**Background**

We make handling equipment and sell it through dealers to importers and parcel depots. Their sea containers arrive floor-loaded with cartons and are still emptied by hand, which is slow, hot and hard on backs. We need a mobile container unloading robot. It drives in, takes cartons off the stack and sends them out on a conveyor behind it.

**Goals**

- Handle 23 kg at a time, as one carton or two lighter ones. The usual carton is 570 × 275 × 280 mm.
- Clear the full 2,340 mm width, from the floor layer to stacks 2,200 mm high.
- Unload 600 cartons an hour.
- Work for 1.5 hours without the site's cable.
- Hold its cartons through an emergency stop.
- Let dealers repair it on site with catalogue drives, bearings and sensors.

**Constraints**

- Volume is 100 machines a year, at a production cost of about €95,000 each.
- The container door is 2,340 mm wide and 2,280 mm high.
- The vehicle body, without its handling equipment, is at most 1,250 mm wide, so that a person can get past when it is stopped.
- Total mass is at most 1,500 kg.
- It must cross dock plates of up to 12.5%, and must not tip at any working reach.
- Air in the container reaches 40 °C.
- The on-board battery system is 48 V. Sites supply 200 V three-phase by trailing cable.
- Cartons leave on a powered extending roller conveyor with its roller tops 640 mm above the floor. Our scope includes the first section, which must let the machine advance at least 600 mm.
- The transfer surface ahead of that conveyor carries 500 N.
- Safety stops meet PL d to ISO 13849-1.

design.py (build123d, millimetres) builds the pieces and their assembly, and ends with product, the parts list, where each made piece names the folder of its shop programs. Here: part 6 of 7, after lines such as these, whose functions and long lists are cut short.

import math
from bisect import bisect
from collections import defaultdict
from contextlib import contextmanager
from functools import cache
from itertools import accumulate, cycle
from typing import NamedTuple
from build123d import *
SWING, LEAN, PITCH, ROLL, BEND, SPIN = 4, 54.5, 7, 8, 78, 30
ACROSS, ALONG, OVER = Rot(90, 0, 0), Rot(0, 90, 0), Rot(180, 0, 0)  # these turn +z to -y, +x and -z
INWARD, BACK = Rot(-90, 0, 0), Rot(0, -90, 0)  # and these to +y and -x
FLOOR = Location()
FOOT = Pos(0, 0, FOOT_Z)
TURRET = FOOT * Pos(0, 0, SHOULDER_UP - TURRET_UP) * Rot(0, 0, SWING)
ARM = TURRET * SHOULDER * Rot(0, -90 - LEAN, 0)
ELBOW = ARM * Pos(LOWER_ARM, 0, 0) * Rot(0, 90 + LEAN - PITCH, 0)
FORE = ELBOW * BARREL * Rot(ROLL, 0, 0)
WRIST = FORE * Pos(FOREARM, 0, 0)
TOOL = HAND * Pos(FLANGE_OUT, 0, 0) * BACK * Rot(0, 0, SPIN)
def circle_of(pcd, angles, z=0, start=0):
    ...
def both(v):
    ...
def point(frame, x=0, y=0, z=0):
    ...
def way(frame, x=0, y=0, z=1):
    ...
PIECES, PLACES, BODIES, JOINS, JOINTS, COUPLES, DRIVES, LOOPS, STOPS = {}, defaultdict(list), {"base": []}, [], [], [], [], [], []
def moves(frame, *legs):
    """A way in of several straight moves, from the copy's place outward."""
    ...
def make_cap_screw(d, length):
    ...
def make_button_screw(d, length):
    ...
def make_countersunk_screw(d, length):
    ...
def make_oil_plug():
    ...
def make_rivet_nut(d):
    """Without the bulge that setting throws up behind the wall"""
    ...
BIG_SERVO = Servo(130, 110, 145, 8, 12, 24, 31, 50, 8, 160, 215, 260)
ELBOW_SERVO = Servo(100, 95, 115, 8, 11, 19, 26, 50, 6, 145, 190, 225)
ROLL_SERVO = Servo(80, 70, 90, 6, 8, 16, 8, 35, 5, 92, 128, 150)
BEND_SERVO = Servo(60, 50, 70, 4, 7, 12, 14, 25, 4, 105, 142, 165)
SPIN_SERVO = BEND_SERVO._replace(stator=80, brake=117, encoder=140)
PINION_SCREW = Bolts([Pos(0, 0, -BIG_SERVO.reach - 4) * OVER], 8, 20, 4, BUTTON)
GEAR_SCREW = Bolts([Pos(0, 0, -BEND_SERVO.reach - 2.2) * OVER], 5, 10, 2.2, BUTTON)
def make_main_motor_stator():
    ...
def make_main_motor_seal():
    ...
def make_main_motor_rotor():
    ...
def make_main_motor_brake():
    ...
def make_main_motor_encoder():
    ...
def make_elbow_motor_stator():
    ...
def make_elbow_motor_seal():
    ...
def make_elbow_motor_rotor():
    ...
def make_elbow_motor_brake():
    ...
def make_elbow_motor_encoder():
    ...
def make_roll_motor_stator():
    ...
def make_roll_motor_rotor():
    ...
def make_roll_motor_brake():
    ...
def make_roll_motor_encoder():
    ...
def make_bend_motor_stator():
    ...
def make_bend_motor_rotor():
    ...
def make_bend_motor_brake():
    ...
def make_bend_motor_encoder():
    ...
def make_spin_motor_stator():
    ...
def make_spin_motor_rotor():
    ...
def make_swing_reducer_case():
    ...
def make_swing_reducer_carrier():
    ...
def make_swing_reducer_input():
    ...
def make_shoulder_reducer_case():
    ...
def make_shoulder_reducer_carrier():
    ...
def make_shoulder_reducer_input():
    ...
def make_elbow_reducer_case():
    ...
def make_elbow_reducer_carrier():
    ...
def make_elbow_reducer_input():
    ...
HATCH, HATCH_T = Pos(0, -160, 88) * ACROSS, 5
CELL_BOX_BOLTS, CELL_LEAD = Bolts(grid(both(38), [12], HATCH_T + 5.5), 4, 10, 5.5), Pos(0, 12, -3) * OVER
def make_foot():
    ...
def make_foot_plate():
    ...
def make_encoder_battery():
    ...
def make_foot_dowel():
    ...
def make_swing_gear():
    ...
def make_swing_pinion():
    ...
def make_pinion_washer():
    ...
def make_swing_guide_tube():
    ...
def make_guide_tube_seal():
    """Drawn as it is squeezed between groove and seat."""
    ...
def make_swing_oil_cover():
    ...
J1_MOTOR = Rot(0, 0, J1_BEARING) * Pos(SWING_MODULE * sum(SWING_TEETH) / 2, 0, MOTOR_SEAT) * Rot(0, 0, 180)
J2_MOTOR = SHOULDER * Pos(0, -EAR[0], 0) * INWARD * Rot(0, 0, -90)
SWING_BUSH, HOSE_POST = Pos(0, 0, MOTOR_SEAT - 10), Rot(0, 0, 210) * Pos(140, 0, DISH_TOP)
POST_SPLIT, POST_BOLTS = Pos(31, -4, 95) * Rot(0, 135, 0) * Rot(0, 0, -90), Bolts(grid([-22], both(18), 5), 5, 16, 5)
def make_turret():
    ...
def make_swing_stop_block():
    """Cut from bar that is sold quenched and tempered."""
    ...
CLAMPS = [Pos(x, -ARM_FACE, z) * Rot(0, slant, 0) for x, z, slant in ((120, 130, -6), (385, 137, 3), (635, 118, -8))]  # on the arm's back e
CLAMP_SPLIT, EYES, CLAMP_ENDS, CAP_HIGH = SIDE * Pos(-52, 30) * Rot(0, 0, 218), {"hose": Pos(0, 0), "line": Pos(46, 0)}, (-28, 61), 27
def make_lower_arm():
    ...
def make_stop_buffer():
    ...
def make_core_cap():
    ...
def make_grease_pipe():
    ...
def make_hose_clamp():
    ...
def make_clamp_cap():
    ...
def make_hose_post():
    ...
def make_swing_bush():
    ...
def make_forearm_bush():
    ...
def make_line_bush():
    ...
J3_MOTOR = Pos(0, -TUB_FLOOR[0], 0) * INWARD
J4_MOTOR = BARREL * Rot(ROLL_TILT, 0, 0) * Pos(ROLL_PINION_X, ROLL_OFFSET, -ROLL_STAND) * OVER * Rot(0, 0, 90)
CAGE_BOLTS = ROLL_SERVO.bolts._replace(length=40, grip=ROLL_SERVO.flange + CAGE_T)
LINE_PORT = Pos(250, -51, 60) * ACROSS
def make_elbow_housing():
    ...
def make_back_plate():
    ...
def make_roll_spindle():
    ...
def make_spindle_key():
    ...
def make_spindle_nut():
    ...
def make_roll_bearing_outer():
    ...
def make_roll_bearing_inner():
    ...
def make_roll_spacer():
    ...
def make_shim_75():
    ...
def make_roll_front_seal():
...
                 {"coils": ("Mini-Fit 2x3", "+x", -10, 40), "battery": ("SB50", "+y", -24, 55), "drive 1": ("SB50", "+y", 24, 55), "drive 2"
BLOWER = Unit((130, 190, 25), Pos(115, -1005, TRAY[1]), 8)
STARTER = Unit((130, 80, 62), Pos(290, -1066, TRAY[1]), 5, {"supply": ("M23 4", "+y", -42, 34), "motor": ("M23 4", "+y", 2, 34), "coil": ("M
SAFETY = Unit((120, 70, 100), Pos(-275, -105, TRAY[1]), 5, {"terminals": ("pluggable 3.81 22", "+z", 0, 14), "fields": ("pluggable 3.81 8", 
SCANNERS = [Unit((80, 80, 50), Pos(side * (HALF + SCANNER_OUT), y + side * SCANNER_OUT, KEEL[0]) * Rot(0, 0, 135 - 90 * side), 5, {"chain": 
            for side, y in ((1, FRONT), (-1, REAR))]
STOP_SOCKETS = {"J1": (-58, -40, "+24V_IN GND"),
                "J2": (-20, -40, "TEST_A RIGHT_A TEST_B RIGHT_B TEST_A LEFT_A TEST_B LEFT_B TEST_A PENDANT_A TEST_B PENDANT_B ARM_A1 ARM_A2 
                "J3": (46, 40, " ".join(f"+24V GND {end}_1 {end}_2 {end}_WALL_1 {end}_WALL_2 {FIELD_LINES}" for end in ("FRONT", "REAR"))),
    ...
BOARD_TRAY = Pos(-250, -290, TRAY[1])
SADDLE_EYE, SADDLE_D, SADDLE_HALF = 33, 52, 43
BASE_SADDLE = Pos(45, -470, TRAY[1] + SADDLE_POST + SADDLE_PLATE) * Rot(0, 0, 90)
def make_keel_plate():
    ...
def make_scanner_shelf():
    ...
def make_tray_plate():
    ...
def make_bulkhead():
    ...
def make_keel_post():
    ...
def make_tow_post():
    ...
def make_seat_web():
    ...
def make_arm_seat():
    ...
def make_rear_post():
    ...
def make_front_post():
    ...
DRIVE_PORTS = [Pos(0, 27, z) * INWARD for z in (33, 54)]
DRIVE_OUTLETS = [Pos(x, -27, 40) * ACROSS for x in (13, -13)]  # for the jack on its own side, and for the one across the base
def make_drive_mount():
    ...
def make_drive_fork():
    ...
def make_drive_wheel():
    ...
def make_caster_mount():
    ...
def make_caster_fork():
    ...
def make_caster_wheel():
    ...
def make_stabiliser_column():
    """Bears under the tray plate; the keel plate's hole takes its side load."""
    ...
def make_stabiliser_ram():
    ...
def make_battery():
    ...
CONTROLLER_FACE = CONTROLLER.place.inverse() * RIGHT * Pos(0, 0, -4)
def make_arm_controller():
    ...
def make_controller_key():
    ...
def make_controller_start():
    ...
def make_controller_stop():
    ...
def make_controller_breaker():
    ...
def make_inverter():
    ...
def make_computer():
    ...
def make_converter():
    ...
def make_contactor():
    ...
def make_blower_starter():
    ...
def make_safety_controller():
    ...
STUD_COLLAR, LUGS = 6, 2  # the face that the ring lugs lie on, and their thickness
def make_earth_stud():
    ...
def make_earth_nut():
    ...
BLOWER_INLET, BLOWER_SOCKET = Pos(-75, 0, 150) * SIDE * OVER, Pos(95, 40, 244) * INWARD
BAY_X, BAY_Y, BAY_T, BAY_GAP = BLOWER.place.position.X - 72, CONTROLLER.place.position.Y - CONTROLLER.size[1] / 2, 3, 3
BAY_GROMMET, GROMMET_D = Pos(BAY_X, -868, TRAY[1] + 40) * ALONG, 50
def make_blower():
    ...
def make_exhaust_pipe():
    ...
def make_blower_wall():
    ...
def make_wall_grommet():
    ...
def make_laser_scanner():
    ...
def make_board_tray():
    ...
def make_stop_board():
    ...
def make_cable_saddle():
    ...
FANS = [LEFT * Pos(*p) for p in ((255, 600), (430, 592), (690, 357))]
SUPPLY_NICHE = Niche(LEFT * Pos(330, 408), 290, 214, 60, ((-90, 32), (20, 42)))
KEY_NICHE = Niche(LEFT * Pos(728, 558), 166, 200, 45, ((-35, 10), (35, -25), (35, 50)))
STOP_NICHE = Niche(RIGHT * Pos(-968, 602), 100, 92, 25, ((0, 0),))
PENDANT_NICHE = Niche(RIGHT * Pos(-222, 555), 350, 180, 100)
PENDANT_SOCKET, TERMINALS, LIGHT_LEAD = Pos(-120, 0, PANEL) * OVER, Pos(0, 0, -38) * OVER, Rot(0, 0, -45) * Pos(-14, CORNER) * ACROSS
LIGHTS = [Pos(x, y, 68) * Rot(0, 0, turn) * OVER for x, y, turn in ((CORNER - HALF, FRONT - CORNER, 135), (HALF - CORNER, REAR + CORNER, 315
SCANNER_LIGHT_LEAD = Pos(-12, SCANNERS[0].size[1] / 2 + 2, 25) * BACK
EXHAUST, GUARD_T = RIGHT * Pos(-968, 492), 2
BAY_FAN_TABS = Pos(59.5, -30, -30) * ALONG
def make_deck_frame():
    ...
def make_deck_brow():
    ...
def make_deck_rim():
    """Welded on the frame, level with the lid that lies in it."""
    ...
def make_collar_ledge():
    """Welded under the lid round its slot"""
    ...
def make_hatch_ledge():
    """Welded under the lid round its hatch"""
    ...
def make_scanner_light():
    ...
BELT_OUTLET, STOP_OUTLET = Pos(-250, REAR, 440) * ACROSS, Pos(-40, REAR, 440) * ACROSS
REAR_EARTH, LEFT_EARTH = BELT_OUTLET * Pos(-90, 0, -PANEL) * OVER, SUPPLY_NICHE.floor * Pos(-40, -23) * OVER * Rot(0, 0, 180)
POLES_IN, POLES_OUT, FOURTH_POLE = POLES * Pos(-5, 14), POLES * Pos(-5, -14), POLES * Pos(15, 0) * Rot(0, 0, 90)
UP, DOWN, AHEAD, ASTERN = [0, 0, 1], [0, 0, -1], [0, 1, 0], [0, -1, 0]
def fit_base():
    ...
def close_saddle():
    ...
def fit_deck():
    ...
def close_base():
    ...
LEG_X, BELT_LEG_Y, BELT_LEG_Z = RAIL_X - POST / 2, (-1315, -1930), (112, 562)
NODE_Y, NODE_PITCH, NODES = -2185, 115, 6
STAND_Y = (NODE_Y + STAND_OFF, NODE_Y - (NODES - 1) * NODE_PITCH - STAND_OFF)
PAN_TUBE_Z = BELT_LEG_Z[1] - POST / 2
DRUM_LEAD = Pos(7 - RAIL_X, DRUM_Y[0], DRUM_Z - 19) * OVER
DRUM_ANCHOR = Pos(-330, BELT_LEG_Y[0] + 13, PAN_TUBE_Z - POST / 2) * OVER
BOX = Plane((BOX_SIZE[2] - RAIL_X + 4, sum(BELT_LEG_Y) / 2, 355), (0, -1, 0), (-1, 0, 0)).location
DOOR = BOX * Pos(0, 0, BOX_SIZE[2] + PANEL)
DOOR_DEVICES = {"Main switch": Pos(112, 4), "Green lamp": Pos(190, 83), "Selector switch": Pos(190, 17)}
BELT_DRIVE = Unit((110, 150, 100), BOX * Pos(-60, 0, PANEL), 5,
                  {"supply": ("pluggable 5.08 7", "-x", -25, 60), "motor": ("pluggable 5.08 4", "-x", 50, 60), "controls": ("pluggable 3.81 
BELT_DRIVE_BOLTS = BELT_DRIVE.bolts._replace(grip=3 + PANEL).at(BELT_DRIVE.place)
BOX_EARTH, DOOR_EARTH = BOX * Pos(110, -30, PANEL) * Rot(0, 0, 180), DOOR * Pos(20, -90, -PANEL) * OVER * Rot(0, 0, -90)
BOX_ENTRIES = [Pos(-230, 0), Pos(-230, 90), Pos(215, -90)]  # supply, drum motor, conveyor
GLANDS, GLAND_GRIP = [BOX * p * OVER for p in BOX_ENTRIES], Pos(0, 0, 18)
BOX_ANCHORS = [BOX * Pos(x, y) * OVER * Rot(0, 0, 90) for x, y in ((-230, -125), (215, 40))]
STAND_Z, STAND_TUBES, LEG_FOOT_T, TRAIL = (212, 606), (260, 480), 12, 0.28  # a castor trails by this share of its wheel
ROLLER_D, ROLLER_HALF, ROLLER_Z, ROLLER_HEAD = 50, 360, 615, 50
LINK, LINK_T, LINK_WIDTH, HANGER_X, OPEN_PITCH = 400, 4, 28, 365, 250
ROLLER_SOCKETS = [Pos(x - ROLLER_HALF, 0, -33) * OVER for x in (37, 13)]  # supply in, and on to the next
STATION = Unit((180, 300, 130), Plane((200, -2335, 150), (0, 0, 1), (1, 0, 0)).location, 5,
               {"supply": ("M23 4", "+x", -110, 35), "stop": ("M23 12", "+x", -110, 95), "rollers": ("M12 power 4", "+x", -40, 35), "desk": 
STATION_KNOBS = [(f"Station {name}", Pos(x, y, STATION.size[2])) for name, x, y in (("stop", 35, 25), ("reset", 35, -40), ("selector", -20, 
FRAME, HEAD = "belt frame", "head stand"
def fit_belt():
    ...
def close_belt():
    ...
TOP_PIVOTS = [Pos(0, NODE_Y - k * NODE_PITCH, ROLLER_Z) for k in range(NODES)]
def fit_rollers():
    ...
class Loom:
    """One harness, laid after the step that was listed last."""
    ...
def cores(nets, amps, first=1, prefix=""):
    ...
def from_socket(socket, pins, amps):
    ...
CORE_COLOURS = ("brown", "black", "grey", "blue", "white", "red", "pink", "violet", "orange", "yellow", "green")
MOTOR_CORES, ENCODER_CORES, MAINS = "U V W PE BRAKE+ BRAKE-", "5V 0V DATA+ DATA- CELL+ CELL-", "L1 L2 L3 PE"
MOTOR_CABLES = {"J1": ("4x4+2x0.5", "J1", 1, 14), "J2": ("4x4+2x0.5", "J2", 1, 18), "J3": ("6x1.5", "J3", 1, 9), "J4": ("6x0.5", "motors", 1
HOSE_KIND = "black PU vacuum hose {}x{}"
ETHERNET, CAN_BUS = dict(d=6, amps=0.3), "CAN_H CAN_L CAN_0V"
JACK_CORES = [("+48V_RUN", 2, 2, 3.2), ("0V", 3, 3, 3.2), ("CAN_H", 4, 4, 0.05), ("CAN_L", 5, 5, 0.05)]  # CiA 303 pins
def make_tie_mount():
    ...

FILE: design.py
def wire_arm():
    sleeve = "grey sleeve"
    with Loom("Encoder cells") as loom:
        loom.end("cells", "Encoder battery-1", "lead", FOOT * HATCH * CELL_LEAD)
        loom.port("controller", "Arm controller-1", CONTROLLER, "cells")
        loom.tie("seat", "Arm seat-1", FOOT * Pos(70, -130, -SEAT_T) * OVER * Rot(0, 0, 90), 5)
        loom.run("cells", 235, "seat", (10, -120, 625), (45, -85, 570), (65, -70, 510))
        loom.run("seat", 300, "controller", (100, -250, 480))
        loom.cable("2x0.25 cable", "cells", "controller", *cores("CELL+ CELL-", 0.01))
    with Loom("Arm") as loom:
        for port in ("J1", "J2", "J3", "motors", "encoders"):
            loom.port(port + " socket", "Arm controller-1", CONTROLLER, port, keyed="coding pins")
        loom.ports("blower", "Blower-1", BLOWER.place * BLOWER_INLET, circle_of(50, ARM_HOSES))
        loom.hold("saddle", "Cable saddle-1", BASE_SADDLE * Pos(0, 0, SADDLE_EYE) * ALONG, after="Cable saddle-2")
        loom.hold("swing", "Swing bush-1", TURRET * SWING_BUSH)
        loom.run("motors socket", 265, "saddle", (50, -650, 410), cover="ties")
        loom.run("J1 socket", 385, "saddle", (15, -775, 386), (-15, -690, 404), (25, -560, 424))
        loom.run("J2 socket", 330, "saddle", (25, -735, 384), (2, -670, 398), (35, -560, 422))
        loom.run("J3 socket", 290, "saddle", (45, -600, 430))
        loom.run("encoders socket", 350, "saddle", (45, -720, 440), (40, -600, 434), cover="ties")
        loom.run("blower", 620, "saddle", (-30, -950, 500), (10, -750, 456), cover="ties")
        loom.run("saddle", 980, "swing", (30, -250, 425), (10, -70, 425), (0, 15, 510), (0, 0, 640), cover="ties")

        for joint, on, servo, seat, plug in (("J1", "Main motor brake-1", BIG_SERVO, TURRET * J1_MOTOR, "M23"), ("J2", "Main motor brake-2", BIG_SERVO, TURRET * J2_MOTOR, "M23"),
                                             ("J3", "Elbow motor brake-1", ELBOW_SERVO, ELBOW * J3_MOTOR, "M17"), ("J4", "Roll motor brake-1", ROLL_SERVO, ELBOW * J4_MOTOR, "M17")):
            for end, which, pins in (("power", -1, 6), ("encoder", 1, 9)):
                loom.end(f"{joint} {end}", on, f"{plug} {pins}", seat * servo.socket(which) * Rot(0, 0, 90), fitted_in_place=True, **({"exit": way(seat, 1, 0, 0)} if joint == "J4" else {}))
        for joint, on, servo, seat in (("J5", "Bend motor encoder-1", BEND_SERVO, J5_MOTOR), ("J6", "Spin motor encoder-1", SPIN_SERVO, J6_MOTOR)):
            for end, which, plug in (("power", -1, "Micro-Fit 2x3"), ("encoder", 1, "JST PH 6")):
                loom.end(f"{joint} {end}", on, plug, WRIST * seat * servo.tail(which))
        for k, (joint, (kind, port, first, amps)) in enumerate(MOTOR_CABLES.items()):
            loom.cable(f"{kind} screened robot cable", port + " socket", f"{joint} power", *cores(MOTOR_CORES, amps, first, joint + "_"))
            loom.cable("6x0.14 screened robot cable", "encoders socket", f"{joint} encoder", *cores(ENCODER_CORES, 0.1, 6 * k + 1, joint + "_"))
        loom.run("swing", 145, "J1 power")
        loom.run("swing", 150, "J1 encoder")
        loom.run("swing", 365, "J2 power", (-2, -20, 220), (50, -25, 290), frame=TURRET)
        loom.run("swing", 335, "J2 encoder", (0, -5, 220), (35, -5, 285), frame=TURRET)

        loom.tie("mast", "Mast-1", TURRET * MAST * Pos(MAST_SECTION[0] / 2, 0, 180) * ALONG, 11, "turret")
        loom.run("swing", 395, "mast", (-10, 70, 165), (-30, 160, 235), (-65, 205, 240), frame=TURRET, cover="sleeve")
        for name, on, place in (("top camera", "Camera-1", CAMERAS[0] * CAMERA_SOCKET), ("low camera", "Camera-2", CAMERAS[1] * CAMERA_SOCKET), ("lidar", "Sensor head-1", SENSOR * SENSOR_SOCKET)):
            loom.port(name + " port", "Computer-1", COMPUTER, name, keyed="any port serves")
            loom.end(name, on, "M12 8", TURRET * place, fitted_in_place=True, keyed="any port serves")
            loom.cable("Cat6 robot cable", name + " port", name, **ETHERNET)
        loom.run("top camera port", 380, "saddle", (115, -420, 372), (100, -560, 390), (55, -560, 420))
        loom.run("low camera port", 390, "saddle", (107, -420, 372), (95, -552, 390), (55, -552, 420))
        loom.run("lidar port", 470, "saddle", (99, -420, 372), (90, -544, 390), (55, -544, 420))
        loom.run("mast", 1210, "top camera", (45, 0, 95), (-5, 0, 95), (0, 0, 300), (20, 15, 1000), frame=TURRET * MAST)
        loom.run("mast", 1140, "low camera", (45, 0, 88), (-12, 0, 88), (-8, 0, 300), (25, -5, 940), frame=TURRET * MAST)
        loom.tie("shelf", "Mast-1", TURRET * MAST * Pos(-5, -MAST_SECTION[1] / 2, 275) * ACROSS * Rot(0, 0, 90), 7, "turret")
        loom.run("swing", 350, "shelf", (-15, 50, 150), (-90, 140, 170), (-138, 172, 220), frame=TURRET)
        loom.run("shelf", 160, "lidar", (-134, 166, 360), frame=TURRET)

        for name, eye in EYES.items():
            loom.hold(f"{name} 0", "Clamp cap-1", TURRET * HOSE_POST * POST_SPLIT * eye, after="Clamp cap-2")
            for k, clamp in enumerate(CLAMPS, 1):
                loom.hold(f"{name} {k}", f"Hose clamp-{k}", ARM * clamp * CLAMP_SPLIT * eye, after=f"Clamp cap-{k + 2}")
        loom.run("swing", 270, "hose 0", (-37, -20, 165), (-100, -55, 185), frame=TURRET, cover=sleeve)
        loom.run("hose 0", 930, "hose 1", (-180, -125, 80), (-110, -148, 15), (20, -138, 5), (125, -155, 8), (170, -235, 25), (110, -300, 55), (10, -255, 85), frame=TURRET, cover=sleeve)
        loom.run("hose 1", 272, "hose 2", cover=sleeve)
        loom.run("hose 2", 255, "hose 3", cover=sleeve)
        loom.hold("forearm", "Forearm bush-1", FORE * FOREARM_BUSH)
        loom.run("hose 3", 980, "forearm", (-23, -185, -165), (-126, -150, -130), (-205, -90, -38), (-135, -45, 58), (-28, -25, 108), (80, 0, 185), (140, 0, 210), frame=ELBOW, cover=sleeve)
        loom.run("swing", 270, "line 0", (-45, -15, 160), (-115, -35, 185), frame=TURRET, cover="sleeve")
        loom.run("line 0", 1000, "line 1", (-205, -110, 80), (-140, -195, 25), (20, -195, 12), (150, -195, 15), (205, -245, 50), (140, -290, 85), (10, -260, 115), frame=TURRET, cover="sleeve")
        loom.run("line 1", 268, "line 2", cover="sleeve")
        loom.run("line 2", 254, "line 3", cover="sleeve")
        loom.hold("elbow", "Line bush-1", ELBOW * LINE_PORT)
        loom.run("line 3", 592, "elbow", (28, -240, -140), (48, -242, -45), (125, -232, 15), (215, -185, 45), (250, -110, 58), frame=ELBOW, cover="sleeve")
        loom.run("elbow", 245, "J3 power", (215, 0, 50), (130, -25, 25), frame=ELBOW)
        loom.run("elbow", 260, "J3 encoder", (215, -10, 30), (130, -30, -5), frame=ELBOW)
        loom.run("elbow", 125, "J4 power")
        loom.run("elbow", 145, "J4 encoder")
        loom.run("forearm", 215, "J5 power")
        loom.run("forearm", 215, "J5 encoder")
        loom.run("forearm", 235, "J6 power")
        loom.run("forearm", 245, "J6 encoder")

        stem = TOOL * Rot(0, 0, -SPIN) * Pos(0, 0, STEM_TOP)
        loom.words["holds"]["wrist"] = {"at": point(stem, z=40), "along": way(stem)}  # the braid ends inside the liner
        loom.words["ends"]["reducers"] = {"by": "splice", "at": point(FORE, 420), "along": way(FORE * ALONG), "body": "forearm"}  # barbed; here the wrist's hoses are changed
        loom.run("forearm", 95, "reducers")
        loom.run("reducers", 575, "wrist", (550, 0, -5), (640, 0, -10), (730, 0, 0), (800, 0, 30), (860, 0, 30), frame=FORE, cover="braid")
        loom.ports("union", "Rotary union stem-1", stem, UNION_INLETS)
        loom.end("slip ring", "Rotary union stem-1", "JST PHD 2x5", stem)
        loom.run("wrist", 40, "union")
        loom.run("wrist", 37, "slip ring")
        loom.cable("10x0.14 robot cable", "slip ring", "encoders socket", *gripper_cores(36))
        for _ in range(ARM_HOSES):
            loom.cable(HOSE_KIND.format(*ARM_HOSE), "blower", "reducers", d=ARM_HOSE[0])
            loom.cable(HOSE_KIND.format(*WRIST_HOSE), "reducers", "union", d=WRIST_HOSE[0])


def gripper_cores(skipped=0):
    return [(net, pin, skipped + k, 0.75 if net in ("+24V_IN", "GND") else amps) for net, pin, k, amps in from_socket(VALVE_SOCKETS["J1"], range(1, 11), 0.01)]


def wire_gripper():
    with Loom("Slip ring") as loom:
        loom.board("Valve board-1", ["J1"])
        loom.end("brushes", "Rotary union case-1", "lead", TOOL * UNION_LEAD)
        loom.run("J1", 195, "brushes", (10, 30, -105), (25, 45, -135), (30, 10, -140), frame=TOOL)
        loom.cable("10x0.14 cable", "J1", "brushes", *gripper_cores())
    for k, (port, elbow, side) in enumerate(zip(UNION_PORTS, HOSE_ELBOWS, both(1)), 1):
        with Loom(f"Zone {k}") as loom:
            loom.end("union", "Rotary union case-1", "fitting", TOOL * port, pitch=HOSE_PITCH)
            loom.end("valve", f"Hose elbow-{k}", "fitting", TOOL * elbow * HOSE_MOUTH, pitch=HOSE_PITCH)
            loom.run("union", 252, "valve", (4, 140 * side, -70), (10, 195 * side, -125), frame=TOOL)
            for _ in range(2):
                loom.cable(HOSE_KIND.format(*VACUUM_HOSE), "union", "valve", d=VACUUM_HOSE[0])
    with Loom("Valves") as loom:
        loom.board("Valve board-1", ["J2"])
        for k, zone in enumerate(MANIFOLDS, 1):
            loom.end(f"coil {k}", f"Zone valve-{k}", "lead", TOOL * zone * VALVE_PORT * Pos(48, 0, 38))
            loom.run("J2", 210, f"coil {k}", (-8, zone.position.Y / 4, -152), (25, 0.7 * zone.position.Y, -145), frame=TOOL)
            loom.cable("2x0.25 cable", "J2", f"coil {k}", *from_socket(VALVE_SOCKETS["J2"], (2 * k - 1, 2 * k), 0.3))
    with Loom("Vacuum switches") as loom:
        loom.board("Valve board-1", ["J3"])
        for k, switch in enumerate(SWITCHES, 1):
            loom.end(f"switch {k}", f"Vacuum switch-{k}", "lead", TOOL * SPINE * switch * Pos(-14, 16, 14) * INWARD)
            loom.run("J3", 170, f"switch {k}", (-14, -45, 55), (switch.position.X - 14, -65, 10), frame=TOOL * SPINE)
            loom.cable("3x0.14 cable", "J3", f"switch {k}", *from_socket(VALVE_SOCKETS["J3"], range(4 * k - 3, 4 * k), 0.03))
    with Loom("Carton eyes") as loom:
        loom.board("Valve board-1", ["J4"])
        loom.tie("lid", "Manifold lid-1", TOOL * Pos(60, -45, LID_TOP - GRIP_DEEP), 9, "flange", moves(TOOL, (0, 0, 60), (420, 0, 0)))
        loom.run("J4", 160, "lid", (-8, -45, -160), (-8, -50, -200), frame=TOOL, cover="ties")
        for k, (eye, length) in enumerate(zip((m * spot for m in MANIFOLDS for spot in EYE_SPOTS), (145, 170, 170, 280)), 1):
            loom.end(f"eye {k}", f"Carton eye-{k}", "lead", TOOL * eye * EYE_LEAD)
            loom.run("lid", length, f"eye {k}")
            loom.cable("3x0.14 cable", "J4", f"eye {k}", *from_socket(VALVE_SOCKETS["J4"], range(3 * k - 2, 3 * k + 1), 0.02))
    for k, (switch, zone, side) in enumerate(zip(SWITCHES, MANIFOLDS, both(1)), 1):
        with Loom(f"Sensing tube {k}") as loom:
            loom.end("switch", f"Vacuum switch-{k}", "fitting", TOOL * SPINE * switch * Pos(14, -16 * side, 14) * Rot(90 * side, 0, 0))
            loom.end("zone", f"Zone valve-{k}", "fitting", TOOL * zone * VALVE_PORT * VALVE_TAP)
            loom.run("switch", 175, "zone", (-45, 85 * side, -135 - 15 * side), frame=TOOL)
            loom.cable("PU hose", "switch", "zone", d=4)


def patch(name, kind, start, length, end, *points, nets=(), **more):
    """A single cable between two ports, each as (copy, unit, port)."""
    with Loom(name) as loom:
        loom.port("from", *start)
        loom.port("to", *end)
        loom.run("from", length, "to", *points)
        loom.cable(kind, "from", "to", *nets, **more)


def on_tray(x, y, turn=90, z=TRAY[1]):
    return Pos(x, y, z) * Rot(0, 0, turn)


def wire_power():
    inverter, controller = ("Inverter-1", INVERTER), ("Arm controller-1", CONTROLLER)
    with Loom("Battery") as loom:
        loom.port("battery", "Battery-1", BATTERY, "inverter")
        loom.port("inverter", *inverter, "battery")
        loom.run("battery", 250, "inverter", (-105, -520, 420), (-100, -580, 455))
        loom.wire("+48V", "battery.1", "inverter.1", "50 mm2 red", 95)
        loom.wire("0V", "battery.2", "inverter.2", "50 mm2 black", 95)
    with Loom("Traction") as loom:
        loom.port("battery", "Battery-1", BATTERY, "wheels")
        loom.port("contactor", "Contactor-1", CONTACTOR, "battery", keyed="housing colour")
        loom.run("battery", 310, "contactor", (-135, -610, 385), (-160, -720, 405))
        loom.wire("+48V", "battery.1", "contactor.1", "16 mm2 red", 42)
        loom.wire("0V", "battery.2", "contactor.2", "16 mm2 black", 42)
    for k, spot in enumerate(DRIVE_SPOTS, 1):
        with Loom(f"Traction {k}") as loom:
            loom.port("contactor", "Contactor-1", CONTACTOR, f"drive {k}", keyed="housing colour")
            loom.end("drive", f"Drive mount-{k}", "SB50", spot * DRIVE_PORTS[0])
            if k == 1:
                for name, place in (("middle", (-55, -420)), ("front", (-130, 90))):
                    loom.tie(name, "Tray plate-1", on_tray(*place), 9)
                loom.run("contactor", 420, "middle", (-60, -650, 365), cover="sleeve")
                loom.run("middle", 545, "front", (-80, -290, 390), (-130, -100, 360), cover="sleeve")
                loom.run("front", 590, "drive", (-60, 205, 360), (178, 222, 360), (285, 195, 370), cover="sleeve")
            else:
                loom.run("contactor", 270, "drive", (-175, -1020, 395), (-240, -1060, 375), cover="sleeve")
            loom.wire("+48V_RUN", "contactor.1", "drive.1", "6 mm2 red", 21)
            loom.wire("0V", "contactor.2", "drive.2", "6 mm2 black", 21)
    for k, (spot, jack, length) in enumerate(zip(DRIVE_SPOTS, (2, 3), (235, 255)), 1):
        with Loom(f"Jack {jack}") as loom:
            loom.end("outlet", f"Drive mount-{k}", "M12 5", spot * DRIVE_OUTLETS[0], keyed="either outlet serves")
            loom.end("jack", f"Stabiliser column-{jack}", "M12 5", STEADIES[jack - 1] * STEADY_SOCKET, keyed="marker sleeves")
            loom.run("outlet", length, "jack")
            loom.cable("4x0.5 screened cable", "outlet", "jack", *JACK_CORES)
    with Loom("Shore supply") as loom:
        loom.end("inlet", "Panel inlet-1", "screw", SUPPLY_NICHE.button(0) * TERMINALS, pitch=5)
        loom.port("charger", *inverter, "shore")
        loom.stud("earth", "Earth stud-1", "ring M6", EARTH * Pos(0, 0, STUD_COLLAR))
        for name, poles in (("switch in", POLES_IN), ("switch out", POLES_OUT)):
            loom.end(name, "Switch block-1", "screw", SUPPLY_NICHE.button(1) * poles, pitch=10)
        loom.run("inlet", 175, "switch in", (-335, -290, 440))
        loom.run("switch out", 230, "charger", (-300, -300, 490))
        loom.run("inlet", 175, "earth", (-350, -235, 410))
        loom.run("earth", 270, "charger", (-300, -235, 440))
        for pin, (net, colour) in enumerate(zip(MAINS.split()[:3], CORE_COLOURS), 1):
            loom.wire(net, f"inlet.{pin}", f"switch in.{pin}", f"2.5 mm2 {colour}", 12)
            loom.wire(net + "_ON", f"switch out.{pin}", f"charger.{pin}", f"2.5 mm2 {colour}", 12)
        for pin in ("inlet.4", "charger.4"):
            loom.wire("PE", pin, "earth.1", "2.5 mm2 green-yellow")
        loom.bond("earth.1", 150, "panel", "Earth stud-3", LEFT_EARTH, 2.5)
    patch("Controller supply", "4x2.5 cable", (*inverter, "arm"), 250, (*controller, "supply"), nets=cores(MAINS, 9))
    patch("Controller link", "Cat6", ("Computer-1", COMPUTER, "arm"), 230, (*controller, "link"), (95, -390, 480), **ETHERNET)
    starter = ("Blower starter-1", STARTER)
    patch("Starter supply", "4x1 cable", (*inverter, "blower"), 660, (*starter, "supply"), (-170, -950, 500), (-40, -880, 425), point(BAY_GROMMET, -8), (200, -860, 390), nets=cores(MAINS, 4.5))
    patch("Starter coil", "2x0.25 cable", (*controller, "vacuum"), 135, (*starter, "coil"), nets=cores("VACUUM_ON GND", 0.1))
    with Loom("Blower supply") as loom:
        loom.port("starter", *starter, "motor", keyed="pins, where the supply's plug has sockets")
        loom.end("blower", "Blower-1", "M23 4", BLOWER.place * BLOWER_SOCKET)
        loom.run("starter", 310, "blower", (270, -860, 490))
        loom.cable("4x1 cable", "starter", "blower", *cores("U V W PE", 4.5, prefix="BLOWER_"))
    with Loom("Belt outlet") as loom:
        loom.port("inverter", *inverter, "belt")
        loom.end("outlet", "Panel socket-1", "screw", BELT_OUTLET * TERMINALS * Pos(0, 4), pitch=4)
        loom.run("inverter", 315, "outlet", (-340, -1000, 480))
        loom.cable("4x1 cable", "inverter", "outlet", *cores(MAINS, 1))
        loom.bond("outlet.4", 130, "panel", "Earth stud-2", REAR_EARTH)
    with Loom("Pendant") as loom:
        loom.port("controller", *controller, "pendant")
        loom.end("pendant", "Pendant-1", "M12 8", PENDANT_NICHE.floor * PENDANT_SOCKET)
        loom.run("controller", 265, "pendant", (230, -300, 555), (300, -310, 555))
        loom.cable("pendant cable", "controller", "pendant", d=6.5, amps=0.5)


def wire_controls():
    J = {ref: socket for ref, socket in STOP_SOCKETS.items() if ref not in ("J7", "J8")}
    for name, ref, port, length, over in (("Safety controller", "J7", "terminals", 315, (-255, -190, 520)), ("Scanner fields", "J8", "fields", 290, (-215, -205, 500))):
        with Loom(name) as loom:
            loom.board("Stop board-1", [ref])
            loom.port(port, "Safety controller-1", SAFETY, port)
            loom.run(ref, length, port, over, cover="spiral")
            for pin, net in enumerate(STOP_SOCKETS[ref][2].split(), 1):
                loom.wire(net, f"{ref}.{pin}", f"{port}.{pin}", "AWG22 blue", 0.3 if net in ("+24V", "GND") else 0.06)
    with Loom("Controls") as loom:
        loom.board("Stop board-1", J)
        for name, spot, d in (("board", (-125, -290, 0), 28), ("middle", (-15, -420), 22), ("rear", (-40, -800), 20), ("computer", (50, -255, 0), 14), ("corner", (330, -862, 0), 10), ("nose", (135, 100), 12),
                              ("way 1", (350, 240, 0), 10), ("way 2", (-440, 60), 8), ("way 3", (-350, -1100, 0), 10), ("way 4", (430, -940), 8)):
            loom.tie(name, "Tray plate-1", on_tray(*spot), d)
        loom.tie("left", "Inverter-1", INVERTER.place * Pos(-40, INVERTER.size[1] / 2, 120) * INWARD * Rot(0, 0, 90), 13)
        for (ref, (x, y, _)), length in zip(J.items(), (230, 195, 135, 125, 140, 220)):
            loom.run(ref, length, "board", (x + 30, y / 2, 65), frame=BOARD_TRAY)
        loom.run("board", 355, "left", (-220, -370, 385), (-330, -415, 400), cover="spiral")
        loom.run("board", 195, "middle", cover="spiral")
        loom.run("middle", 395, "rear", cover="spiral")
        loom.run("board", 320, "computer", (-152, -283, 368), (-163, -250, 368), (-130, -222, 372), (-60, -232, 385), (10, -255, 366), cover="spiral")
        loom.run("board", 530, "nose", (-5, -200, 372), (110, -60, 360), cover="spiral")

        loom.port("battery", "Battery-1", BATTERY, "controls")
        loom.end("isolator", "Switch block-1", "screw", SUPPLY_NICHE.button(1) * FOURTH_POLE, pitch=28)
        loom.port("converter", "Converter-1", CONVERTER, "terminals")
        loom.run("middle", 265, "battery", (-60, -540, 385), cover="ties")
        loom.run("board", 330, "isolator", (-220, -355, 410), (-310, -365, 425))
        loom.run("rear", 220, "converter", cover="ties")
        loom.wire("+48V", "battery.1", "converter.1", "1 mm2 red", 4)
        loom.wire("0V", "battery.2", "converter.2", "1 mm2 black", 4)
        loom.wire("MAIN_FEED", "battery.3", "isolator.1", "0.75 mm2 orange", 0.2)
        loom.wire("MAIN_COIL", "battery.4", "isolator.2", "0.75 mm2 violet", 0.2)
        loom.cable("2x0.75 cable", "J1", "converter", ("+24V_IN", 1, 3, 2.1), ("GND", 2, 4, 2.1))
        for port in ("supply", "scanner 1", "scanner 2", "drive 1", "drive 2"):
            loom.port(port + " port", "Computer-1", COMPUTER, port, keyed="marker sleeves")
            loom.run("computer", 92 if "drive" in port else 110, port + " port")
        loom.cable("2x0.75 cable", "supply port", "converter", ("+24V_IN", 1, 5, 3.8), ("GND", 2, 6, 3.8))

        loom.end("left stop", "Stop button-1", "screw", KEY_NICHE.button(2) * TERMINALS, pitch=4)
        loom.end("right stop", "Stop button-2", "screw", STOP_NICHE.button(0) * TERMINALS, pitch=4)
        loom.end("lamp", "Green lamp-1", "screw", KEY_NICHE.button(0) * TERMINALS, pitch=8)
        loom.end("key", "Key switch-1", "screw", KEY_NICHE.button(1) * TERMINALS, pitch=8)
        loom.end("belt", "Panel socket-1", "screw", BELT_OUTLET * TERMINALS * Pos(0, -4), pitch=4)
        loom.end("conveyor", "Signal socket-1", "solder", STOP_OUTLET * TERMINALS, pitch=2)
        loom.port("contactor", "Contactor-1", CONTACTOR, "coils")
        loom.port("arm", "Arm controller-1", CONTROLLER, "stop")
        for ref, end, first, count, amps in (("J2", "right stop", 1, 4, 0.01), ("J2", "left stop", 5, 4, 0.01), ("J2", "arm", 9, 8, 0.01), ("J4", "conveyor", 1, 10, 0.01),
                                             ("J5", "contactor", 1, 5, 0.4), ("J5", "belt", 6, 3, 0.02), ("J5", "key", 9, 2, 0.01), ("J5", "lamp", 11, 2, 0.02)):
            loom.cable(f"{count}x0.25 cable", ref, end, *from_socket(J[ref], range(first, first + count), amps))
        loom.run("rear", 420, "corner", (-15, -860, 372), point(BAY_GROMMET, 10), (200, -872, 375), cover="ties")
        loom.tie("bay", "Arm controller-1", CONTROLLER.place * Pos(100, -CONTROLLER.size[1] / 2, 125) * ACROSS * Rot(0, 0, 90), 8)  # keeps both leads from the extract fan's intake
        loom.run("corner", 185, "bay", (400, -860, 380))
        loom.run("bay", 275, "right stop", (380, -870, 570), (370, -950, 600))
        loom.run("left", 560, "left stop", (-325, -480, 600), (-320, -730, 610))
        loom.run("left", 460, "lamp", (-330, -480, 580), (-330, -660, 570))
        loom.run("left", 520, "key", (-320, -480, 560), (-330, -730, 540))
        loom.run("rear", 490, "belt", (-70, -960, 420), (-220, -1000, 440))
        loom.run("rear", 370, "conveyor", (-40, -980, 420))
        loom.run("rear", 120, "contactor")
        loom.run("middle", 300, "arm", (0, -520, 480))

        for k, fan in enumerate(FANS, 1):
            loom.end(f"fan {k}", f"Filter fan-{k}", "spade 2.8", fan * Pos(-40, 60, -36) * INWARD, pitch=8)
            loom.cable("2x0.25 cable", "J6", f"fan {k}", *from_socket(J["J6"], (k, k + 7), 0.17))
        loom.run("left", 400, "fan 1", (-350, -340, 620), (-420, -265, 685))
        loom.run("left", 360, "fan 2", (-340, -420, 620), (-420, -430, 680))
        loom.run("left", 400, "fan 3", (-360, -500, 550), (-455, -590, 500))
        loom.end("extract fan", "Extract fan-1", "spade 2.8", EXHAUST * BAY_FAN_TABS, pitch=8)
        loom.cable("2x0.75 cable", "extract fan", "converter", ("+24V_IN", 1, 7, 0.5), ("GND", 2, 8, 0.5))
        loom.run("bay", 165, "extract fan", (450, -840, 520), (468, -860, 480))

        loom.run("nose", 340, "way 1", (150, 215, 375), (240, 245, 368))
        loom.run("board", 570, "way 2", (-200, -215, 375), (-350, -175, 390), (-420, -80, 358))
        loom.run("rear", 472, "way 3", (-70, -940, 365), (-150, -988, 364), (-260, -1075, 362))
        loom.run("corner", 145, "way 4")
        loom.run("nose", 355, "drive 1", (150, 205, 400), (260, 215, 400))
        loom.run("rear", 420, "drive 2", (-80, -950, 365), (-220, -1020, 370))
        for k, (spot, jack, tie, length) in enumerate(zip(DRIVE_SPOTS, (1, 4), ("way 2", "way 4"), (120, 110)), 1):
            loom.end(f"outlet {k}", f"Drive mount-{k}", "M12 5", spot * DRIVE_OUTLETS[1], keyed="either outlet serves")
            loom.end(f"jack {jack}", f"Stabiliser column-{jack}", "M12 5", STEADIES[jack - 1] * STEADY_SOCKET, exit=way(STEADIES[jack - 1], 0, 1, 0), keyed="marker sleeves")
            loom.run(tie, length, f"jack {jack}")
            loom.cable("4x0.5 screened cable", f"outlet {k}", f"jack {jack}", *JACK_CORES)
        loom.run("nose", 520, "outlet 1", (150, 210, 380), (205, 205, 385), (215, 60, 385), (235, -45, 390))
        loom.run("rear", 410, "outlet 2", (-70, -760, 375), (-170, -770, 365), (-215, -835, 380))
        for k, (scanner, light) in enumerate(zip(SCANNERS, LIGHTS), 1):
            loom.end(f"light {2 * k - 1}", f"Scanner light-{k}", "solder", scanner.place * SCANNER_LIGHT_LEAD, pitch=3)
            loom.end(f"light {2 * k}", f"Corner light-{k}", "JST PH 2", light * LIGHT_LEAD)
        for k, (hole, length) in enumerate(zip(CABLE_WAYS, (430, 490, 425, 485)), 1):
            loom.run(f"way {k}", length, f"light {k}", point(hole, z=TRAY[0]))
            loom.cable("2x0.14 cable", "J6", f"light {k}", *from_socket(J["J6"], (k + 3, k + 10), 0.04))
        for k, (scanner, spot) in enumerate(zip(SCANNERS, DRIVE_SPOTS), 1):
            loom.end(f"drive {k}", f"Drive mount-{k}", "M12 5", spot * DRIVE_PORTS[1])
            loom.cable("3x0.25 screened cable", f"drive {k} port", f"drive {k}", *cores(CAN_BUS, 0.05))
            for port in ("chain", "data"):
                loom.port(f"{port} {k}", f"Laser scanner-{k}", scanner, port, keyed="A and D coding")
                loom.run(f"way {2 * k - 1}", 325, f"{port} {k}", point(CABLE_WAYS[2 * k - 2], z=TRAY[0]))
            loom.cable("10x0.14 cable", "J3", f"chain {k}", *from_socket(J["J3"], range(10 * k - 9, 10 * k + 1), 0.17))
            loom.cable("Cat6", f"scanner {k} port", f"data {k}", **ETHERNET)

def wire_belt():
    drive = ("Belt drive-1", BELT_DRIVE)
    with Loom("Belt supply") as loom:
        loom.end("plug", "Panel socket-1", "M23 7", BELT_OUTLET * Pos(0, 0, 18))
        loom.port("drive", *drive, "supply", fitted_in_place=True)
        loom.port("station", "Station case-1", STATION, "supply", fitted_in_place=True)
        for name, poles in (("switch in", POLES_IN), ("switch out", POLES_OUT)):
            loom.end(name, "Switch block-2", "ferrule", DOOR * DOOR_DEVICES["Main switch"] * poles, pitch=10)
        for name, entry in (("in", BOX_ENTRIES[0]), ("out", BOX_ENTRIES[2])):
            loom.words["ends"][name] = {"by": "strip", "body": FRAME, "at": point(BOX * entry, z=25), "along": way(BOX)}
        loom.stud("box earth", "Earth stud-4", "ring M6", BOX_EARTH * Pos(0, 0, STUD_COLLAR))
        loom.tie_to("box", "Cable anchor-2", BOX_ANCHORS[0], 9)
        loom.tie_to("back", "Cable anchor-3", BOX_ANCHORS[1], 7)
        loom.hold("gland in", "Supply gland-1", GLANDS[0] * GLAND_GRIP)
        loom.hold("gland out", "Feed gland-2", GLANDS[2] * GLAND_GRIP)
        loom.run("plug", 460, "box", (-260, -1290, 300), (-280, -1370, 180))
        loom.run("box", 190, "gland in", (-230, -40, -60), frame=BOX)
        loom.run("gland in", 43, "in")
        loom.tie("entry", "Control box-1", BOX * Pos(-205, -55, PANEL) * Rot(0, 0, -45), 9, FRAME)
        loom.tie("floor", "Control box-1", BOX * Pos(30, -120, PANEL), 7, FRAME)
        loom.run("in", 85, "entry", cover="sleeve")
        loom.run("entry", 110, "drive")
        loom.run("floor", 300, "box earth", (130, -120, 25), (190, -60, 25), frame=BOX)  # the earth cores are the longest, and the last to come taut
        loom.run("entry", 270, "floor", (-130, -95, 40), (-60, -115, 25), frame=BOX, cover="ties")
        loom.run("floor", 180, "switch in")
        loom.run("floor", 205, "switch out", cover="ties")
        loom.run("floor", 230, "out", (150, -110, 50), (200, -95, 60), frame=BOX, cover="sleeve")
        loom.run("out", 43, "gland out")
        loom.run("gland out", 190, "back", (215, -50, -55), frame=BOX)
        loom.run("back", 840, "station", (-230, -1900, 450), (0, -2050, 340), (200, -2180, 390))
        loom.cable("7x0.75 cable", "plug", "in", *cores(MAINS + " RUN_A RUN_B GND", 2))
        loom.cable("4x0.75 cable", "out", "station", *cores(MAINS, 1, prefix="ON_"))
        for pin, (net, colour) in enumerate(zip(MAINS.split()[:3], CORE_COLOURS), 1):
            loom.wire(net, f"in.{pin}", f"switch in.{pin}", f"0.75 mm2 {colour}", 2)
            for load in ("drive", "out"):  # in one twin ferrule
                loom.wire("ON_" + net, f"switch out.{pin}", f"{load}.{pin}", f"0.75 mm2 {colour}", 1)
        for pin, net in enumerate(("RUN_A", "RUN_B", "GND"), 5):
            loom.wire(net, f"in.{pin}", f"drive.{pin}", f"0.75 mm2 {CORE_COLOURS[pin - 1]}", 0.02)
        for end in ("in", "drive", "out"):
            loom.wire("PE", end + ".4", "box earth.1", "0.75 mm2 green-yellow")
        loom.bond("box earth.1", 220, "door earth", "Earth stud-5", DOOR_EARTH)
    with Loom("Drum motor") as loom:
        loom.end("motor", "Drum motor shaft-1", "lead", DRUM_LEAD)
        loom.port("drive", *drive, "motor", fitted_in_place=True)
        loom.tie_to("tube", "Cable anchor-1", DRUM_ANCHOR, 7)
        loom.hold("gland", "Feed gland-1", GLANDS[1] * GLAND_GRIP)
        loom.run("motor", 180, "tube", (-425, -1262, 538))
        loom.run("tube", 240, "gland", (-240, -1340, 485))
        loom.run("gland", 155, "drive")
        loom.cable("4x0.5 screened cable", "motor", "drive", *cores("U V W PE", 0.8, prefix="DRUM_"))
    with Loom("Belt controls") as loom:
        loom.port("drive", *drive, "controls")
        for on, nets, first, length in (("Green lamp-2", "READY READY_RETURN", 1, 250), ("Selector switch-1", "FEED FORWARD BACK", 3, 270)):
            name = on.split("-")[0]
            loom.end(name, on, "screw", DOOR * DOOR_DEVICES[name] * TERMINALS, pitch=6)
            loom.run("drive", length, name, (150, 70, 25), frame=BOX)
            loom.cable(f"{len(nets.split())}x0.25 cable", "drive", name, *cores(nets, 0.02, first, "BELT_"))


def wire_rollers():
    station = ("Station case-1", STATION)
    with Loom("Conveyor stop") as loom:
        loom.end("plug", "Signal socket-1", "M23 12", STOP_OUTLET * Pos(0, 0, 18))
        loom.port("station", *station, "stop")
        for name, on, y in zip(("front", "rear"), ("Pan tube-1", "Pan tube-2"), BELT_LEG_Y):
            loom.tie(name, on, Pos(160, y, PAN_TUBE_Z - POST / 2) * OVER * Rot(0, 0, 90 * (name == "rear")), 7, FRAME, moves(FLOOR, (0, 0, -30), (0, sum(BELT_LEG_Y) / 2 - y, 0), (420, 0, 0)))
        loom.run("plug", 360, "front", (0, -1320, 400))
        loom.run("front", 680, "rear", (230, -1400, 490))
        loom.run("rear", 460, "station", (220, -2080, 400), (280, -2190, 390))
        loom.cable("10x0.25 cable", "plug", "station", *cores(STOP_SOCKETS["J4"][2], 0.01))
    with Loom("Operator's desk") as loom:  # goes on to the conveyor's far end, outside the scanners' fields
        loom.port("station", *station, "desk")
        for name, on, k in (("first", "Roller hanger-4", 2), ("second", "Roller hanger-8", 4)):
            loom.tie(name, on, TOP_PIVOTS[k] * Pos(HANGER_X, 0, -130) * BACK * Rot(0, 0, 90), 6, f"hangers {k + 1}")
        loom.tie("last", "Stand tube-4", Pos(300, STAND_Y[1], STAND_TUBES[1] - POST / 2) * OVER * Rot(0, 0, 90), 6, "tail stand")
        loom.words["ends"]["desk"] = {"by": "open", "at": [300, STAND_Y[1] - 200, 440], "out": AHEAD, "body": "tail stand"}
        loom.run("station", 440, "first", (250, -2300, 400))
        loom.run("first", 540, "second", (330, -2530, 290))
        loom.run("second", 350, "last", (330, -2720, 340))
        loom.run("last", 205, "desk")
        loom.cable("6x0.25 flex cable", "station", "desk", *cores("DESK_A1 DESK_A2 DESK_B1 DESK_B2 +24V RESET", 0.01))
    for k, node in enumerate(TOP_PIVOTS):
        with Loom(f"Roller {k + 1}") as loom:
            loom.end("in", f"Motor roller head-{k + 1}", "M12 power 4", node * ROLLER_SOCKETS[0])
            if k:
                loom.end("out", f"Motor roller head-{k}", "M12 power 4", TOP_PIVOTS[k - 1] * ROLLER_SOCKETS[1])
                loom.run("out", 560, "in", (25 - ROLLER_HALF, NODE_PITCH / 2, -330), frame=node)
            else:
                loom.port("out", *station, "rollers")
                loom.run("out", 720, "in", (100, -2250, 400), (-250, -2190, 420))
            loom.cable("4x1 flex cable", "out", "in", ("+24V_ROLLERS", 1, 1, amps := 1.25 * (NODES - k)), ("GND", 2, 2, amps), ("ROLL", 3, 3, 0.01), ("REVERSE", 4, 4, 0.01))


if __name__ == "__main__":
    fit_base()
    wire_power()
    wire_controls()
    fit_arm()
    fit_mast()
    wire_arm()
    close_saddle()
    close_clamps()
    fit_arm_covers()
    fit_gripper()
    wire_gripper()
    close_mast()
    fit_deck()
    close_base()
    fit_belt()
    fit_rollers()
    wire_belt()
    wire_rollers()
    close_belt()
    close_gripper()
    assembly = Compound(children=[
        PLACES["Keel plate"][0] * make_keel_plate(),  # Keel plate-1
        *[place * make_bulkhead() for place in PLACES["Bulkhead"]],  # Bulkhead
        *[place * make_keel_post() for place in PLACES["Keel post"]],  # Keel post
        *[place * make_scanner_shelf() for place in PLACES["Scanner shelf"]],  # Scanner shelf
        PLACES["Tray plate"][0] * make_tray_plate(),  # Tray plate-1
        *[place * make_tow_post() for place in PLACES["Tow post"]],  # Tow post
        *[place * make_seat_web() for place in PLACES["Seat web"]],  # Seat web
        PLACES["Arm seat"][0] * make_arm_seat(),  # Arm seat-1
        *[place * make_rear_post() for place in PLACES["Rear post"]],  # Rear post
        *[place * make_front_post() for place in PLACES["Front post"]],  # Front post
        PLACES["Blower wall"][0] * make_blower_wall(),  # Blower wall-1
        PLACES["Deck frame"][0] * make_deck_frame(),  # Deck frame-1
        PLACES["Deck brow"][0] * make_deck_brow(),  # Deck brow-1
        PLACES["Deck rim"][0] * make_deck_rim(),  # Deck rim-1
        PLACES["Collar ledge"][0] * make_collar_ledge(),  # Collar ledge-1
        PLACES["Hatch ledge"][0] * make_hatch_ledge(),  # Hatch ledge-1
        *[place * make_countersunk_screw(3, 6) for place in PLACES["Countersunk screw M3x6"]],  # Countersunk screw M3x6
        *[place * make_gear_washer() for place in PLACES["Gear washer"]],  # Gear washer
        *[place * make_rivet_nut(5) for place in PLACES["Rivet nut M5"]],  # Rivet nut M5
        *[place * make_foot_dowel() for place in PLACES["Foot dowel"]],  # Foot dowel
        *[place * make_drive_mount() for place in PLACES["Drive mount"]],  # Drive mount
        *[place * make_drive_fork() for place in PLACES["Drive fork"]],  # Drive fork
        *[place * make_drive_wheel() for place in PLACES["Drive wheel"]],  # Drive wheel
        *[place * make_cap_screw(12, 35) for place in PLACES["Cap screw M12x35"]],  # Cap screw M12x35
        *[place * make_caster_mount() for place in PLACES["Caster mount"]],  # Caster mount
        *[place * make_caster_fork() for place in PLACES["Caster fork"]],  # Caster fork
        *[place * make_caster_wheel() for place in PLACES["Caster wheel"]],  # Caster wheel
        PLACES["Battery"][0] * make_battery(),  # Battery-1
        *[place * make_laser_scanner() for place in PLACES["Laser scanner"]],  # Laser scanner
        *[place * make_cap_screw(5, 10) for place in PLACES["Cap screw M5x10"]],  # Cap screw M5x10
        *[place * make_scanner_light() for place in PLACES["Scanner light"]],  # Scanner light
        PLACES["Arm controller"][0] * make_arm_controller(),  # Arm controller-1
        PLACES["Controller key"][0] * make_controller_key(),  # Controller key-1
        PLACES["Controller start"][0] * make_controller_start(),  # Controller start-1
        PLACES["Controller stop"][0] * make_controller_stop(),  # Controller stop-1
        PLACES["Controller breaker"][0] * make_controller_breaker(),  # Controller breaker-1
        *[place * make_cap_screw(5, 12) for place in PLACES["Cap screw M5x12"]],  # Cap screw M5x12
        PLACES["Blower starter"][0] * make_blower_starter(),  # Blower starter-1
        PLACES["Safety controller"][0] * make_safety_controller(),  # Safety controller-1
        PLACES["Inverter"][0] * make_inverter(),  # Inverter-1
        PLACES["Blower"][0] * make_blower(),  # Blower-1
        PLACES["Exhaust pipe"][0] * make_exhaust_pipe(),  # Exhaust pipe-1
        PLACES["Wall grommet"][0] * make_wall_grommet(),  # Wall grommet-1
        PLACES["Converter"][0] * make_converter(),  # Converter-1
        PLACES["Computer"][0] * make_computer(),  # Computer-1
        PLACES["Contactor"][0] * make_contactor(),  # Contactor-1
        *[place * make_stabiliser_column() for place in PLACES["Stabiliser column"]],  # Stabiliser column
        *[place * make_stabiliser_ram() for place in PLACES["Stabiliser ram"]],  # Stabiliser ram
        *[place * make_cap_screw(8, 30) for place in PLACES["Cap screw M8x30"]],  # Cap screw M8x30
        PLACES["Board tray"][0] * make_board_tray(),  # Board tray-1
        *[place * make_standoff() for place in PLACES["Standoff"]],  # Standoff
        PLACES["Stop board"][0] * make_stop_board(),  # Stop board-1
        *[place * make_cap_screw(3, 6) for place in PLACES["Cap screw M3x6"]],  # Cap screw M3x6
        *[place * make_earth_stud() for place in PLACES["Earth stud"]],  # Earth stud
        *[place * make_earth_nut() for place in PLACES["Earth nut"]],  # Earth nut
        *[place * make_cable_saddle() for place in PLACES["Cable saddle"]],  # Cable saddle
        *[place * make_tie_mount() for place in PLACES["Tie mount"]],  # Tie mount
        PLACES["Foot"][0] * make_foot(),  # Foot-1
        *[place * make_cap_screw(16, 45) for place in PLACES["Cap screw M16x45"]],  # Cap screw M16x45
        PLACES["Foot plate"][0] * make_foot_plate(),  # Foot plate-1
        *[place * make_cap_screw(5, 14) for place in PLACES["Cap screw M5x14"]],  # Cap screw M5x14
        PLACES["Encoder battery"][0] * make_encoder_battery(),  # Encoder battery-1
        *[place * make_cap_screw(4, 10) for place in PLACES["Cap screw M4x10"]],  # Cap screw M4x10
        PLACES["Swing reducer case"][0] * make_swing_reducer_case(),  # Swing reducer case-1
        PLACES["Swing reducer carrier"][0] * make_swing_reducer_carrier(),  # Swing reducer carrier-1
        PLACES["Swing reducer input"][0] * make_swing_reducer_input(),  # Swing reducer input-1
        PLACES["Swing oil cover"][0] * make_swing_oil_cover(),  # Swing oil cover-1
        *[place * make_cap_screw(5, 16) for place in PLACES["Cap screw M5x16"]],  # Cap screw M5x16
        *[place * make_cap_screw(10, 40) for place in PLACES["Cap screw M10x40"]],  # Cap screw M10x40
        PLACES["Swing stop block"][0] * make_swing_stop_block(),  # Swing stop block-1
        *[place * make_cap_screw(10, 45) for place in PLACES["Cap screw M10x45"]],  # Cap screw M10x45
        *[place * make_cap_screw(10, 60) for place in PLACES["Cap screw M10x60"]],  # Cap screw M10x60
        PLACES["Swing gear"][0] * make_swing_gear(),  # Swing gear-1
        *[place * make_cap_screw(5, 30) for place in PLACES["Cap screw M5x30"]],  # Cap screw M5x30
        PLACES["Turret"][0] * make_turret(),  # Turret-1
        PLACES["Cap screw M12x16"][0] * make_cap_screw(12, 16),  # Cap screw M12x16-1
        *[place * make_oil_plug() for place in PLACES["Oil plug"]],  # Oil plug
        PLACES["Swing guide tube"][0] * make_swing_guide_tube(),  # Swing guide tube-1
        *[place * make_guide_tube_seal() for place in PLACES["Guide tube seal"]],  # Guide tube seal
        *[place * make_cap_screw(4, 12) for place in PLACES["Cap screw M4x12"]],  # Cap screw M4x12
        PLACES["Swing bush"][0] * make_swing_bush(),  # Swing bush-1
        PLACES["Hose post"][0] * make_hose_post(),  # Hose post-1
        *[place * make_clamp_cap() for place in PLACES["Clamp cap"]],  # Clamp cap
        *[place * make_main_motor_stator() for place in PLACES["Main motor stator"]],  # Main motor stator
        *[place * make_main_motor_rotor() for place in PLACES["Main motor rotor"]],  # Main motor rotor
        *[place * make_main_motor_brake() for place in PLACES["Main motor brake"]],  # Main motor brake
        *[place * make_main_motor_encoder() for place in PLACES["Main motor encoder"]],  # Main motor encoder
        *[place * make_main_motor_seal() for place in PLACES["Main motor seal"]],  # Main motor seal
        PLACES["Swing pinion"][0] * make_swing_pinion(),  # Swing pinion-1
        PLACES["Pinion washer"][0] * make_pinion_washer(),  # Pinion washer-1
        PLACES["Button screw M8x20"][0] * make_button_screw(8, 20),  # Button screw M8x20-1
        *[place * make_cap_screw(8, 25) for place in PLACES["Cap screw M8x25"]],  # Cap screw M8x25
        PLACES["Lower arm"][0] * make_lower_arm(),  # Lower arm-1
        PLACES["Shoulder reducer case"][0] * make_shoulder_reducer_case(),  # Shoulder reducer case-1
        PLACES["Shoulder reducer carrier"][0] * make_shoulder_reducer_carrier(),  # Shoulder reducer carrier-1
        PLACES["Shoulder reducer input"][0] * make_shoulder_reducer_input(),  # Shoulder reducer input-1
        PLACES["Elbow reducer case"][0] * make_elbow_reducer_case(),  # Elbow reducer case-1
        PLACES["Elbow reducer carrier"][0] * make_elbow_reducer_carrier(),  # Elbow reducer carrier-1
        PLACES["Elbow reducer input"][0] * make_elbow_reducer_input(),  # Elbow reducer input-1
        *[place * make_grease_pipe() for place in PLACES["Grease pipe"]],  # Grease pipe
        PLACES["Core cap"][0] * make_core_cap(),  # Core cap-1
        *[place * make_hose_clamp() for place in PLACES["Hose clamp"]],  # Hose clamp
        PLACES["Stop buffer"][0] * make_stop_buffer(),  # Stop buffer-1
        *[place * make_cap_screw(10, 30) for place in PLACES["Cap screw M10x30"]],  # Cap screw M10x30
        PLACES["Elbow housing"][0] * make_elbow_housing(),  # Elbow housing-1
        PLACES["Elbow motor stator"][0] * make_elbow_motor_stator(),  # Elbow motor stator-1
        PLACES["Elbow motor rotor"][0] * make_elbow_motor_rotor(),  # Elbow motor rotor-1
        PLACES["Elbow motor brake"][0] * make_elbow_motor_brake(),  # Elbow motor brake-1
        PLACES["Elbow motor encoder"][0] * make_elbow_motor_encoder(),  # Elbow motor encoder-1
        PLACES["Elbow motor seal"][0] * make_elbow_motor_seal(),  # Elbow motor seal-1
        *[place * make_roll_bearing_outer() for place in PLACES["Roll bearing outer"]],  # Roll bearing outer
        *[place * make_roll_bearing_inner() for place in PLACES["Roll bearing inner"]],  # Roll bearing inner
        PLACES["Roll spacer"][0] * make_roll_spacer(),  # Roll spacer-1
        PLACES["Roll front seal"][0] * make_roll_front_seal(),  # Roll front seal-1
        PLACES["Forearm"][0] * make_forearm(),  # Forearm-1
        PLACES["Forearm bush"][0] * make_forearm_bush(),  # Forearm bush-1
        PLACES["Roll spindle"][0] * make_roll_spindle(),  # Roll spindle-1
        *[place * make_cap_screw(6, 20) for place in PLACES["Cap screw M6x20"]],  # Cap screw M6x20
        PLACES["Shim 75"][0] * make_shim_75(),  # Shim 75-1
        *[place * make_spindle_key() for place in PLACES["Spindle key"]],  # Spindle key
        PLACES["Roll wheel"][0] * make_roll_wheel(),  # Roll wheel-1
        PLACES["Spindle nut"][0] * make_spindle_nut(),  # Spindle nut-1
        PLACES["Back plate"][0] * make_back_plate(),  # Back plate-1
        PLACES["Roll rear seal"][0] * make_roll_rear_seal(),  # Roll rear seal-1
        PLACES["Line bush"][0] * make_line_bush(),  # Line bush-1
        PLACES["Pinion cage"][0] * make_pinion_cage(),  # Pinion cage-1
        PLACES["Roll pinion"][0] * make_roll_pinion(),  # Roll pinion-1
        *[place * make_shim_30() for place in PLACES["Shim 30"]],  # Shim 30
        *[place * make_taper_bearing_outer() for place in PLACES["Taper bearing outer"]],  # Taper bearing outer
        *[place * make_taper_bearing_inner() for place in PLACES["Taper bearing inner"]],  # Taper bearing inner
        PLACES["Cage spacer"][0] * make_cage_spacer(),  # Cage spacer-1
        PLACES["Cage nut"][0] * make_cage_nut(),  # Cage nut-1
        PLACES["Roll motor stator"][0] * make_roll_motor_stator(),  # Roll motor stator-1
        PLACES["Roll motor rotor"][0] * make_roll_motor_rotor(),  # Roll motor rotor-1
        PLACES["Roll motor brake"][0] * make_roll_motor_brake(),  # Roll motor brake-1
        PLACES["Roll motor encoder"][0] * make_roll_motor_encoder(),  # Roll motor encoder-1
        *[place * make_cap_screw(6, 40) for place in PLACES["Cap screw M6x40"]],  # Cap screw M6x40
        PLACES["Wrist housing"][0] * make_wrist_housing(),  # Wrist housing-1
        PLACES["Bend seal"][0] * make_bend_seal(),  # Bend seal-1
        PLACES["Bend bearing outer"][0] * make_bend_bearing_outer(),  # Bend bearing outer-1
        PLACES["Bend bearing inner"][0] * make_bend_bearing_inner(),  # Bend bearing inner-1
        PLACES["Wrist body"][0] * make_wrist_body(),  # Wrist body-1
        PLACES["Flange seal"][0] * make_flange_seal(),  # Flange seal-1
        PLACES["Spin bearing outer"][0] * make_spin_bearing_outer(),  # Spin bearing outer-1
        PLACES["Spin bearing inner"][0] * make_spin_bearing_inner(),  # Spin bearing inner-1
        *[place * make_mitre_gear() for place in PLACES["Mitre gear"]],  # Mitre gear
        *[place * make_cap_screw(5, 18) for place in PLACES["Cap screw M5x18"]],  # Cap screw M5x18
        PLACES["Tool flange"][0] * make_tool_flange(),  # Tool flange-1
        PLACES["Rotary union case"][0] * make_rotary_union_case(),  # Rotary union case-1
        PLACES["Rotary union stem"][0] * make_rotary_union_stem(),  # Rotary union stem-1
        PLACES["Seal carrier"][0] * make_seal_carrier(),  # Seal carrier-1
        PLACES["Output seal"][0] * make_output_seal(),  # Output seal-1
        PLACES["Seal sleeve"][0] * make_seal_sleeve(),  # Seal sleeve-1
        *[place * make_shim_47() for place in PLACES["Shim 47"]],  # Shim 47
        PLACES["Cross shaft"][0] * make_cross_shaft(),  # Cross shaft-1
        PLACES["Bend hub"][0] * make_bend_hub(),  # Bend hub-1
        PLACES["Spin wheel"][0] * make_spin_wheel(),  # Spin wheel-1
        PLACES["End washer"][0] * make_end_washer(),  # End washer-1
        *[place * make_button_screw(8, 16) for place in PLACES["Button screw M8x16"]],  # Button screw M8x16
        PLACES["Bend shim"][0] * make_bend_shim(),  # Bend shim-1
        PLACES["Bend wheel"][0] * make_bend_wheel(),  # Bend wheel-1
        *[place * make_button_screw(5, 10) for place in PLACES["Button screw M5x10"]],  # Button screw M5x10
        PLACES["Wrist cap"][0] * make_wrist_cap(),  # Wrist cap-1
        PLACES["Nose bush"][0] * make_nose_bush(),  # Nose bush-1
        *[place * make_needle_bush() for place in PLACES["Needle bush"]],  # Needle bush
        PLACES["Bend pinion"][0] * make_bend_pinion(),  # Bend pinion-1
        *[place * make_shim_17() for place in PLACES["Shim 17"]],  # Shim 17
        *[place * make_pinion_bearing_outer() for place in PLACES["Pinion bearing outer"]],  # Pinion bearing outer
        *[place * make_pinion_bearing_inner() for place in PLACES["Pinion bearing inner"]],  # Pinion bearing inner
        *[place * make_pinion_nut() for place in PLACES["Pinion nut"]],  # Pinion nut
        *[place * make_thrust_sleeve() for place in PLACES["Thrust sleeve"]],  # Thrust sleeve
        *[place * make_wrist_shaft_gear() for place in PLACES["Wrist shaft gear"]],  # Wrist shaft gear
        PLACES["Spin pinion"][0] * make_spin_pinion(),  # Spin pinion-1
        *[place * make_button_screw(4, 12) for place in PLACES["Button screw M4x12"]],  # Button screw M4x12
        *[place * make_wrist_dowel() for place in PLACES["Wrist dowel"]],  # Wrist dowel
        PLACES["Wrist motor plate"][0] * make_wrist_motor_plate(),  # Wrist motor plate-1
        *[place * make_cap_screw(5, 25) for place in PLACES["Cap screw M5x25"]],  # Cap screw M5x25
        *[place * make_cap_screw(8, 70) for place in PLACES["Cap screw M8x70"]],  # Cap screw M8x70
        PLACES["Bend motor stator"][0] * make_bend_motor_stator(),  # Bend motor stator-1
        PLACES["Bend motor rotor"][0] * make_bend_motor_rotor(),  # Bend motor rotor-1
        PLACES["Bend motor brake"][0] * make_bend_motor_brake(),  # Bend motor brake-1
        PLACES["Bend motor encoder"][0] * make_bend_motor_encoder(),  # Bend motor encoder-1
        *[place * make_wrist_motor_gear() for place in PLACES["Wrist motor gear"]],  # Wrist motor gear
        *[place * make_cap_screw(4, 16) for place in PLACES["Cap screw M4x16"]],  # Cap screw M4x16
        PLACES["Spin motor stator"][0] * make_spin_motor_stator(),  # Spin motor stator-1
        PLACES["Spin motor rotor"][0] * make_spin_motor_rotor(),  # Spin motor rotor-1
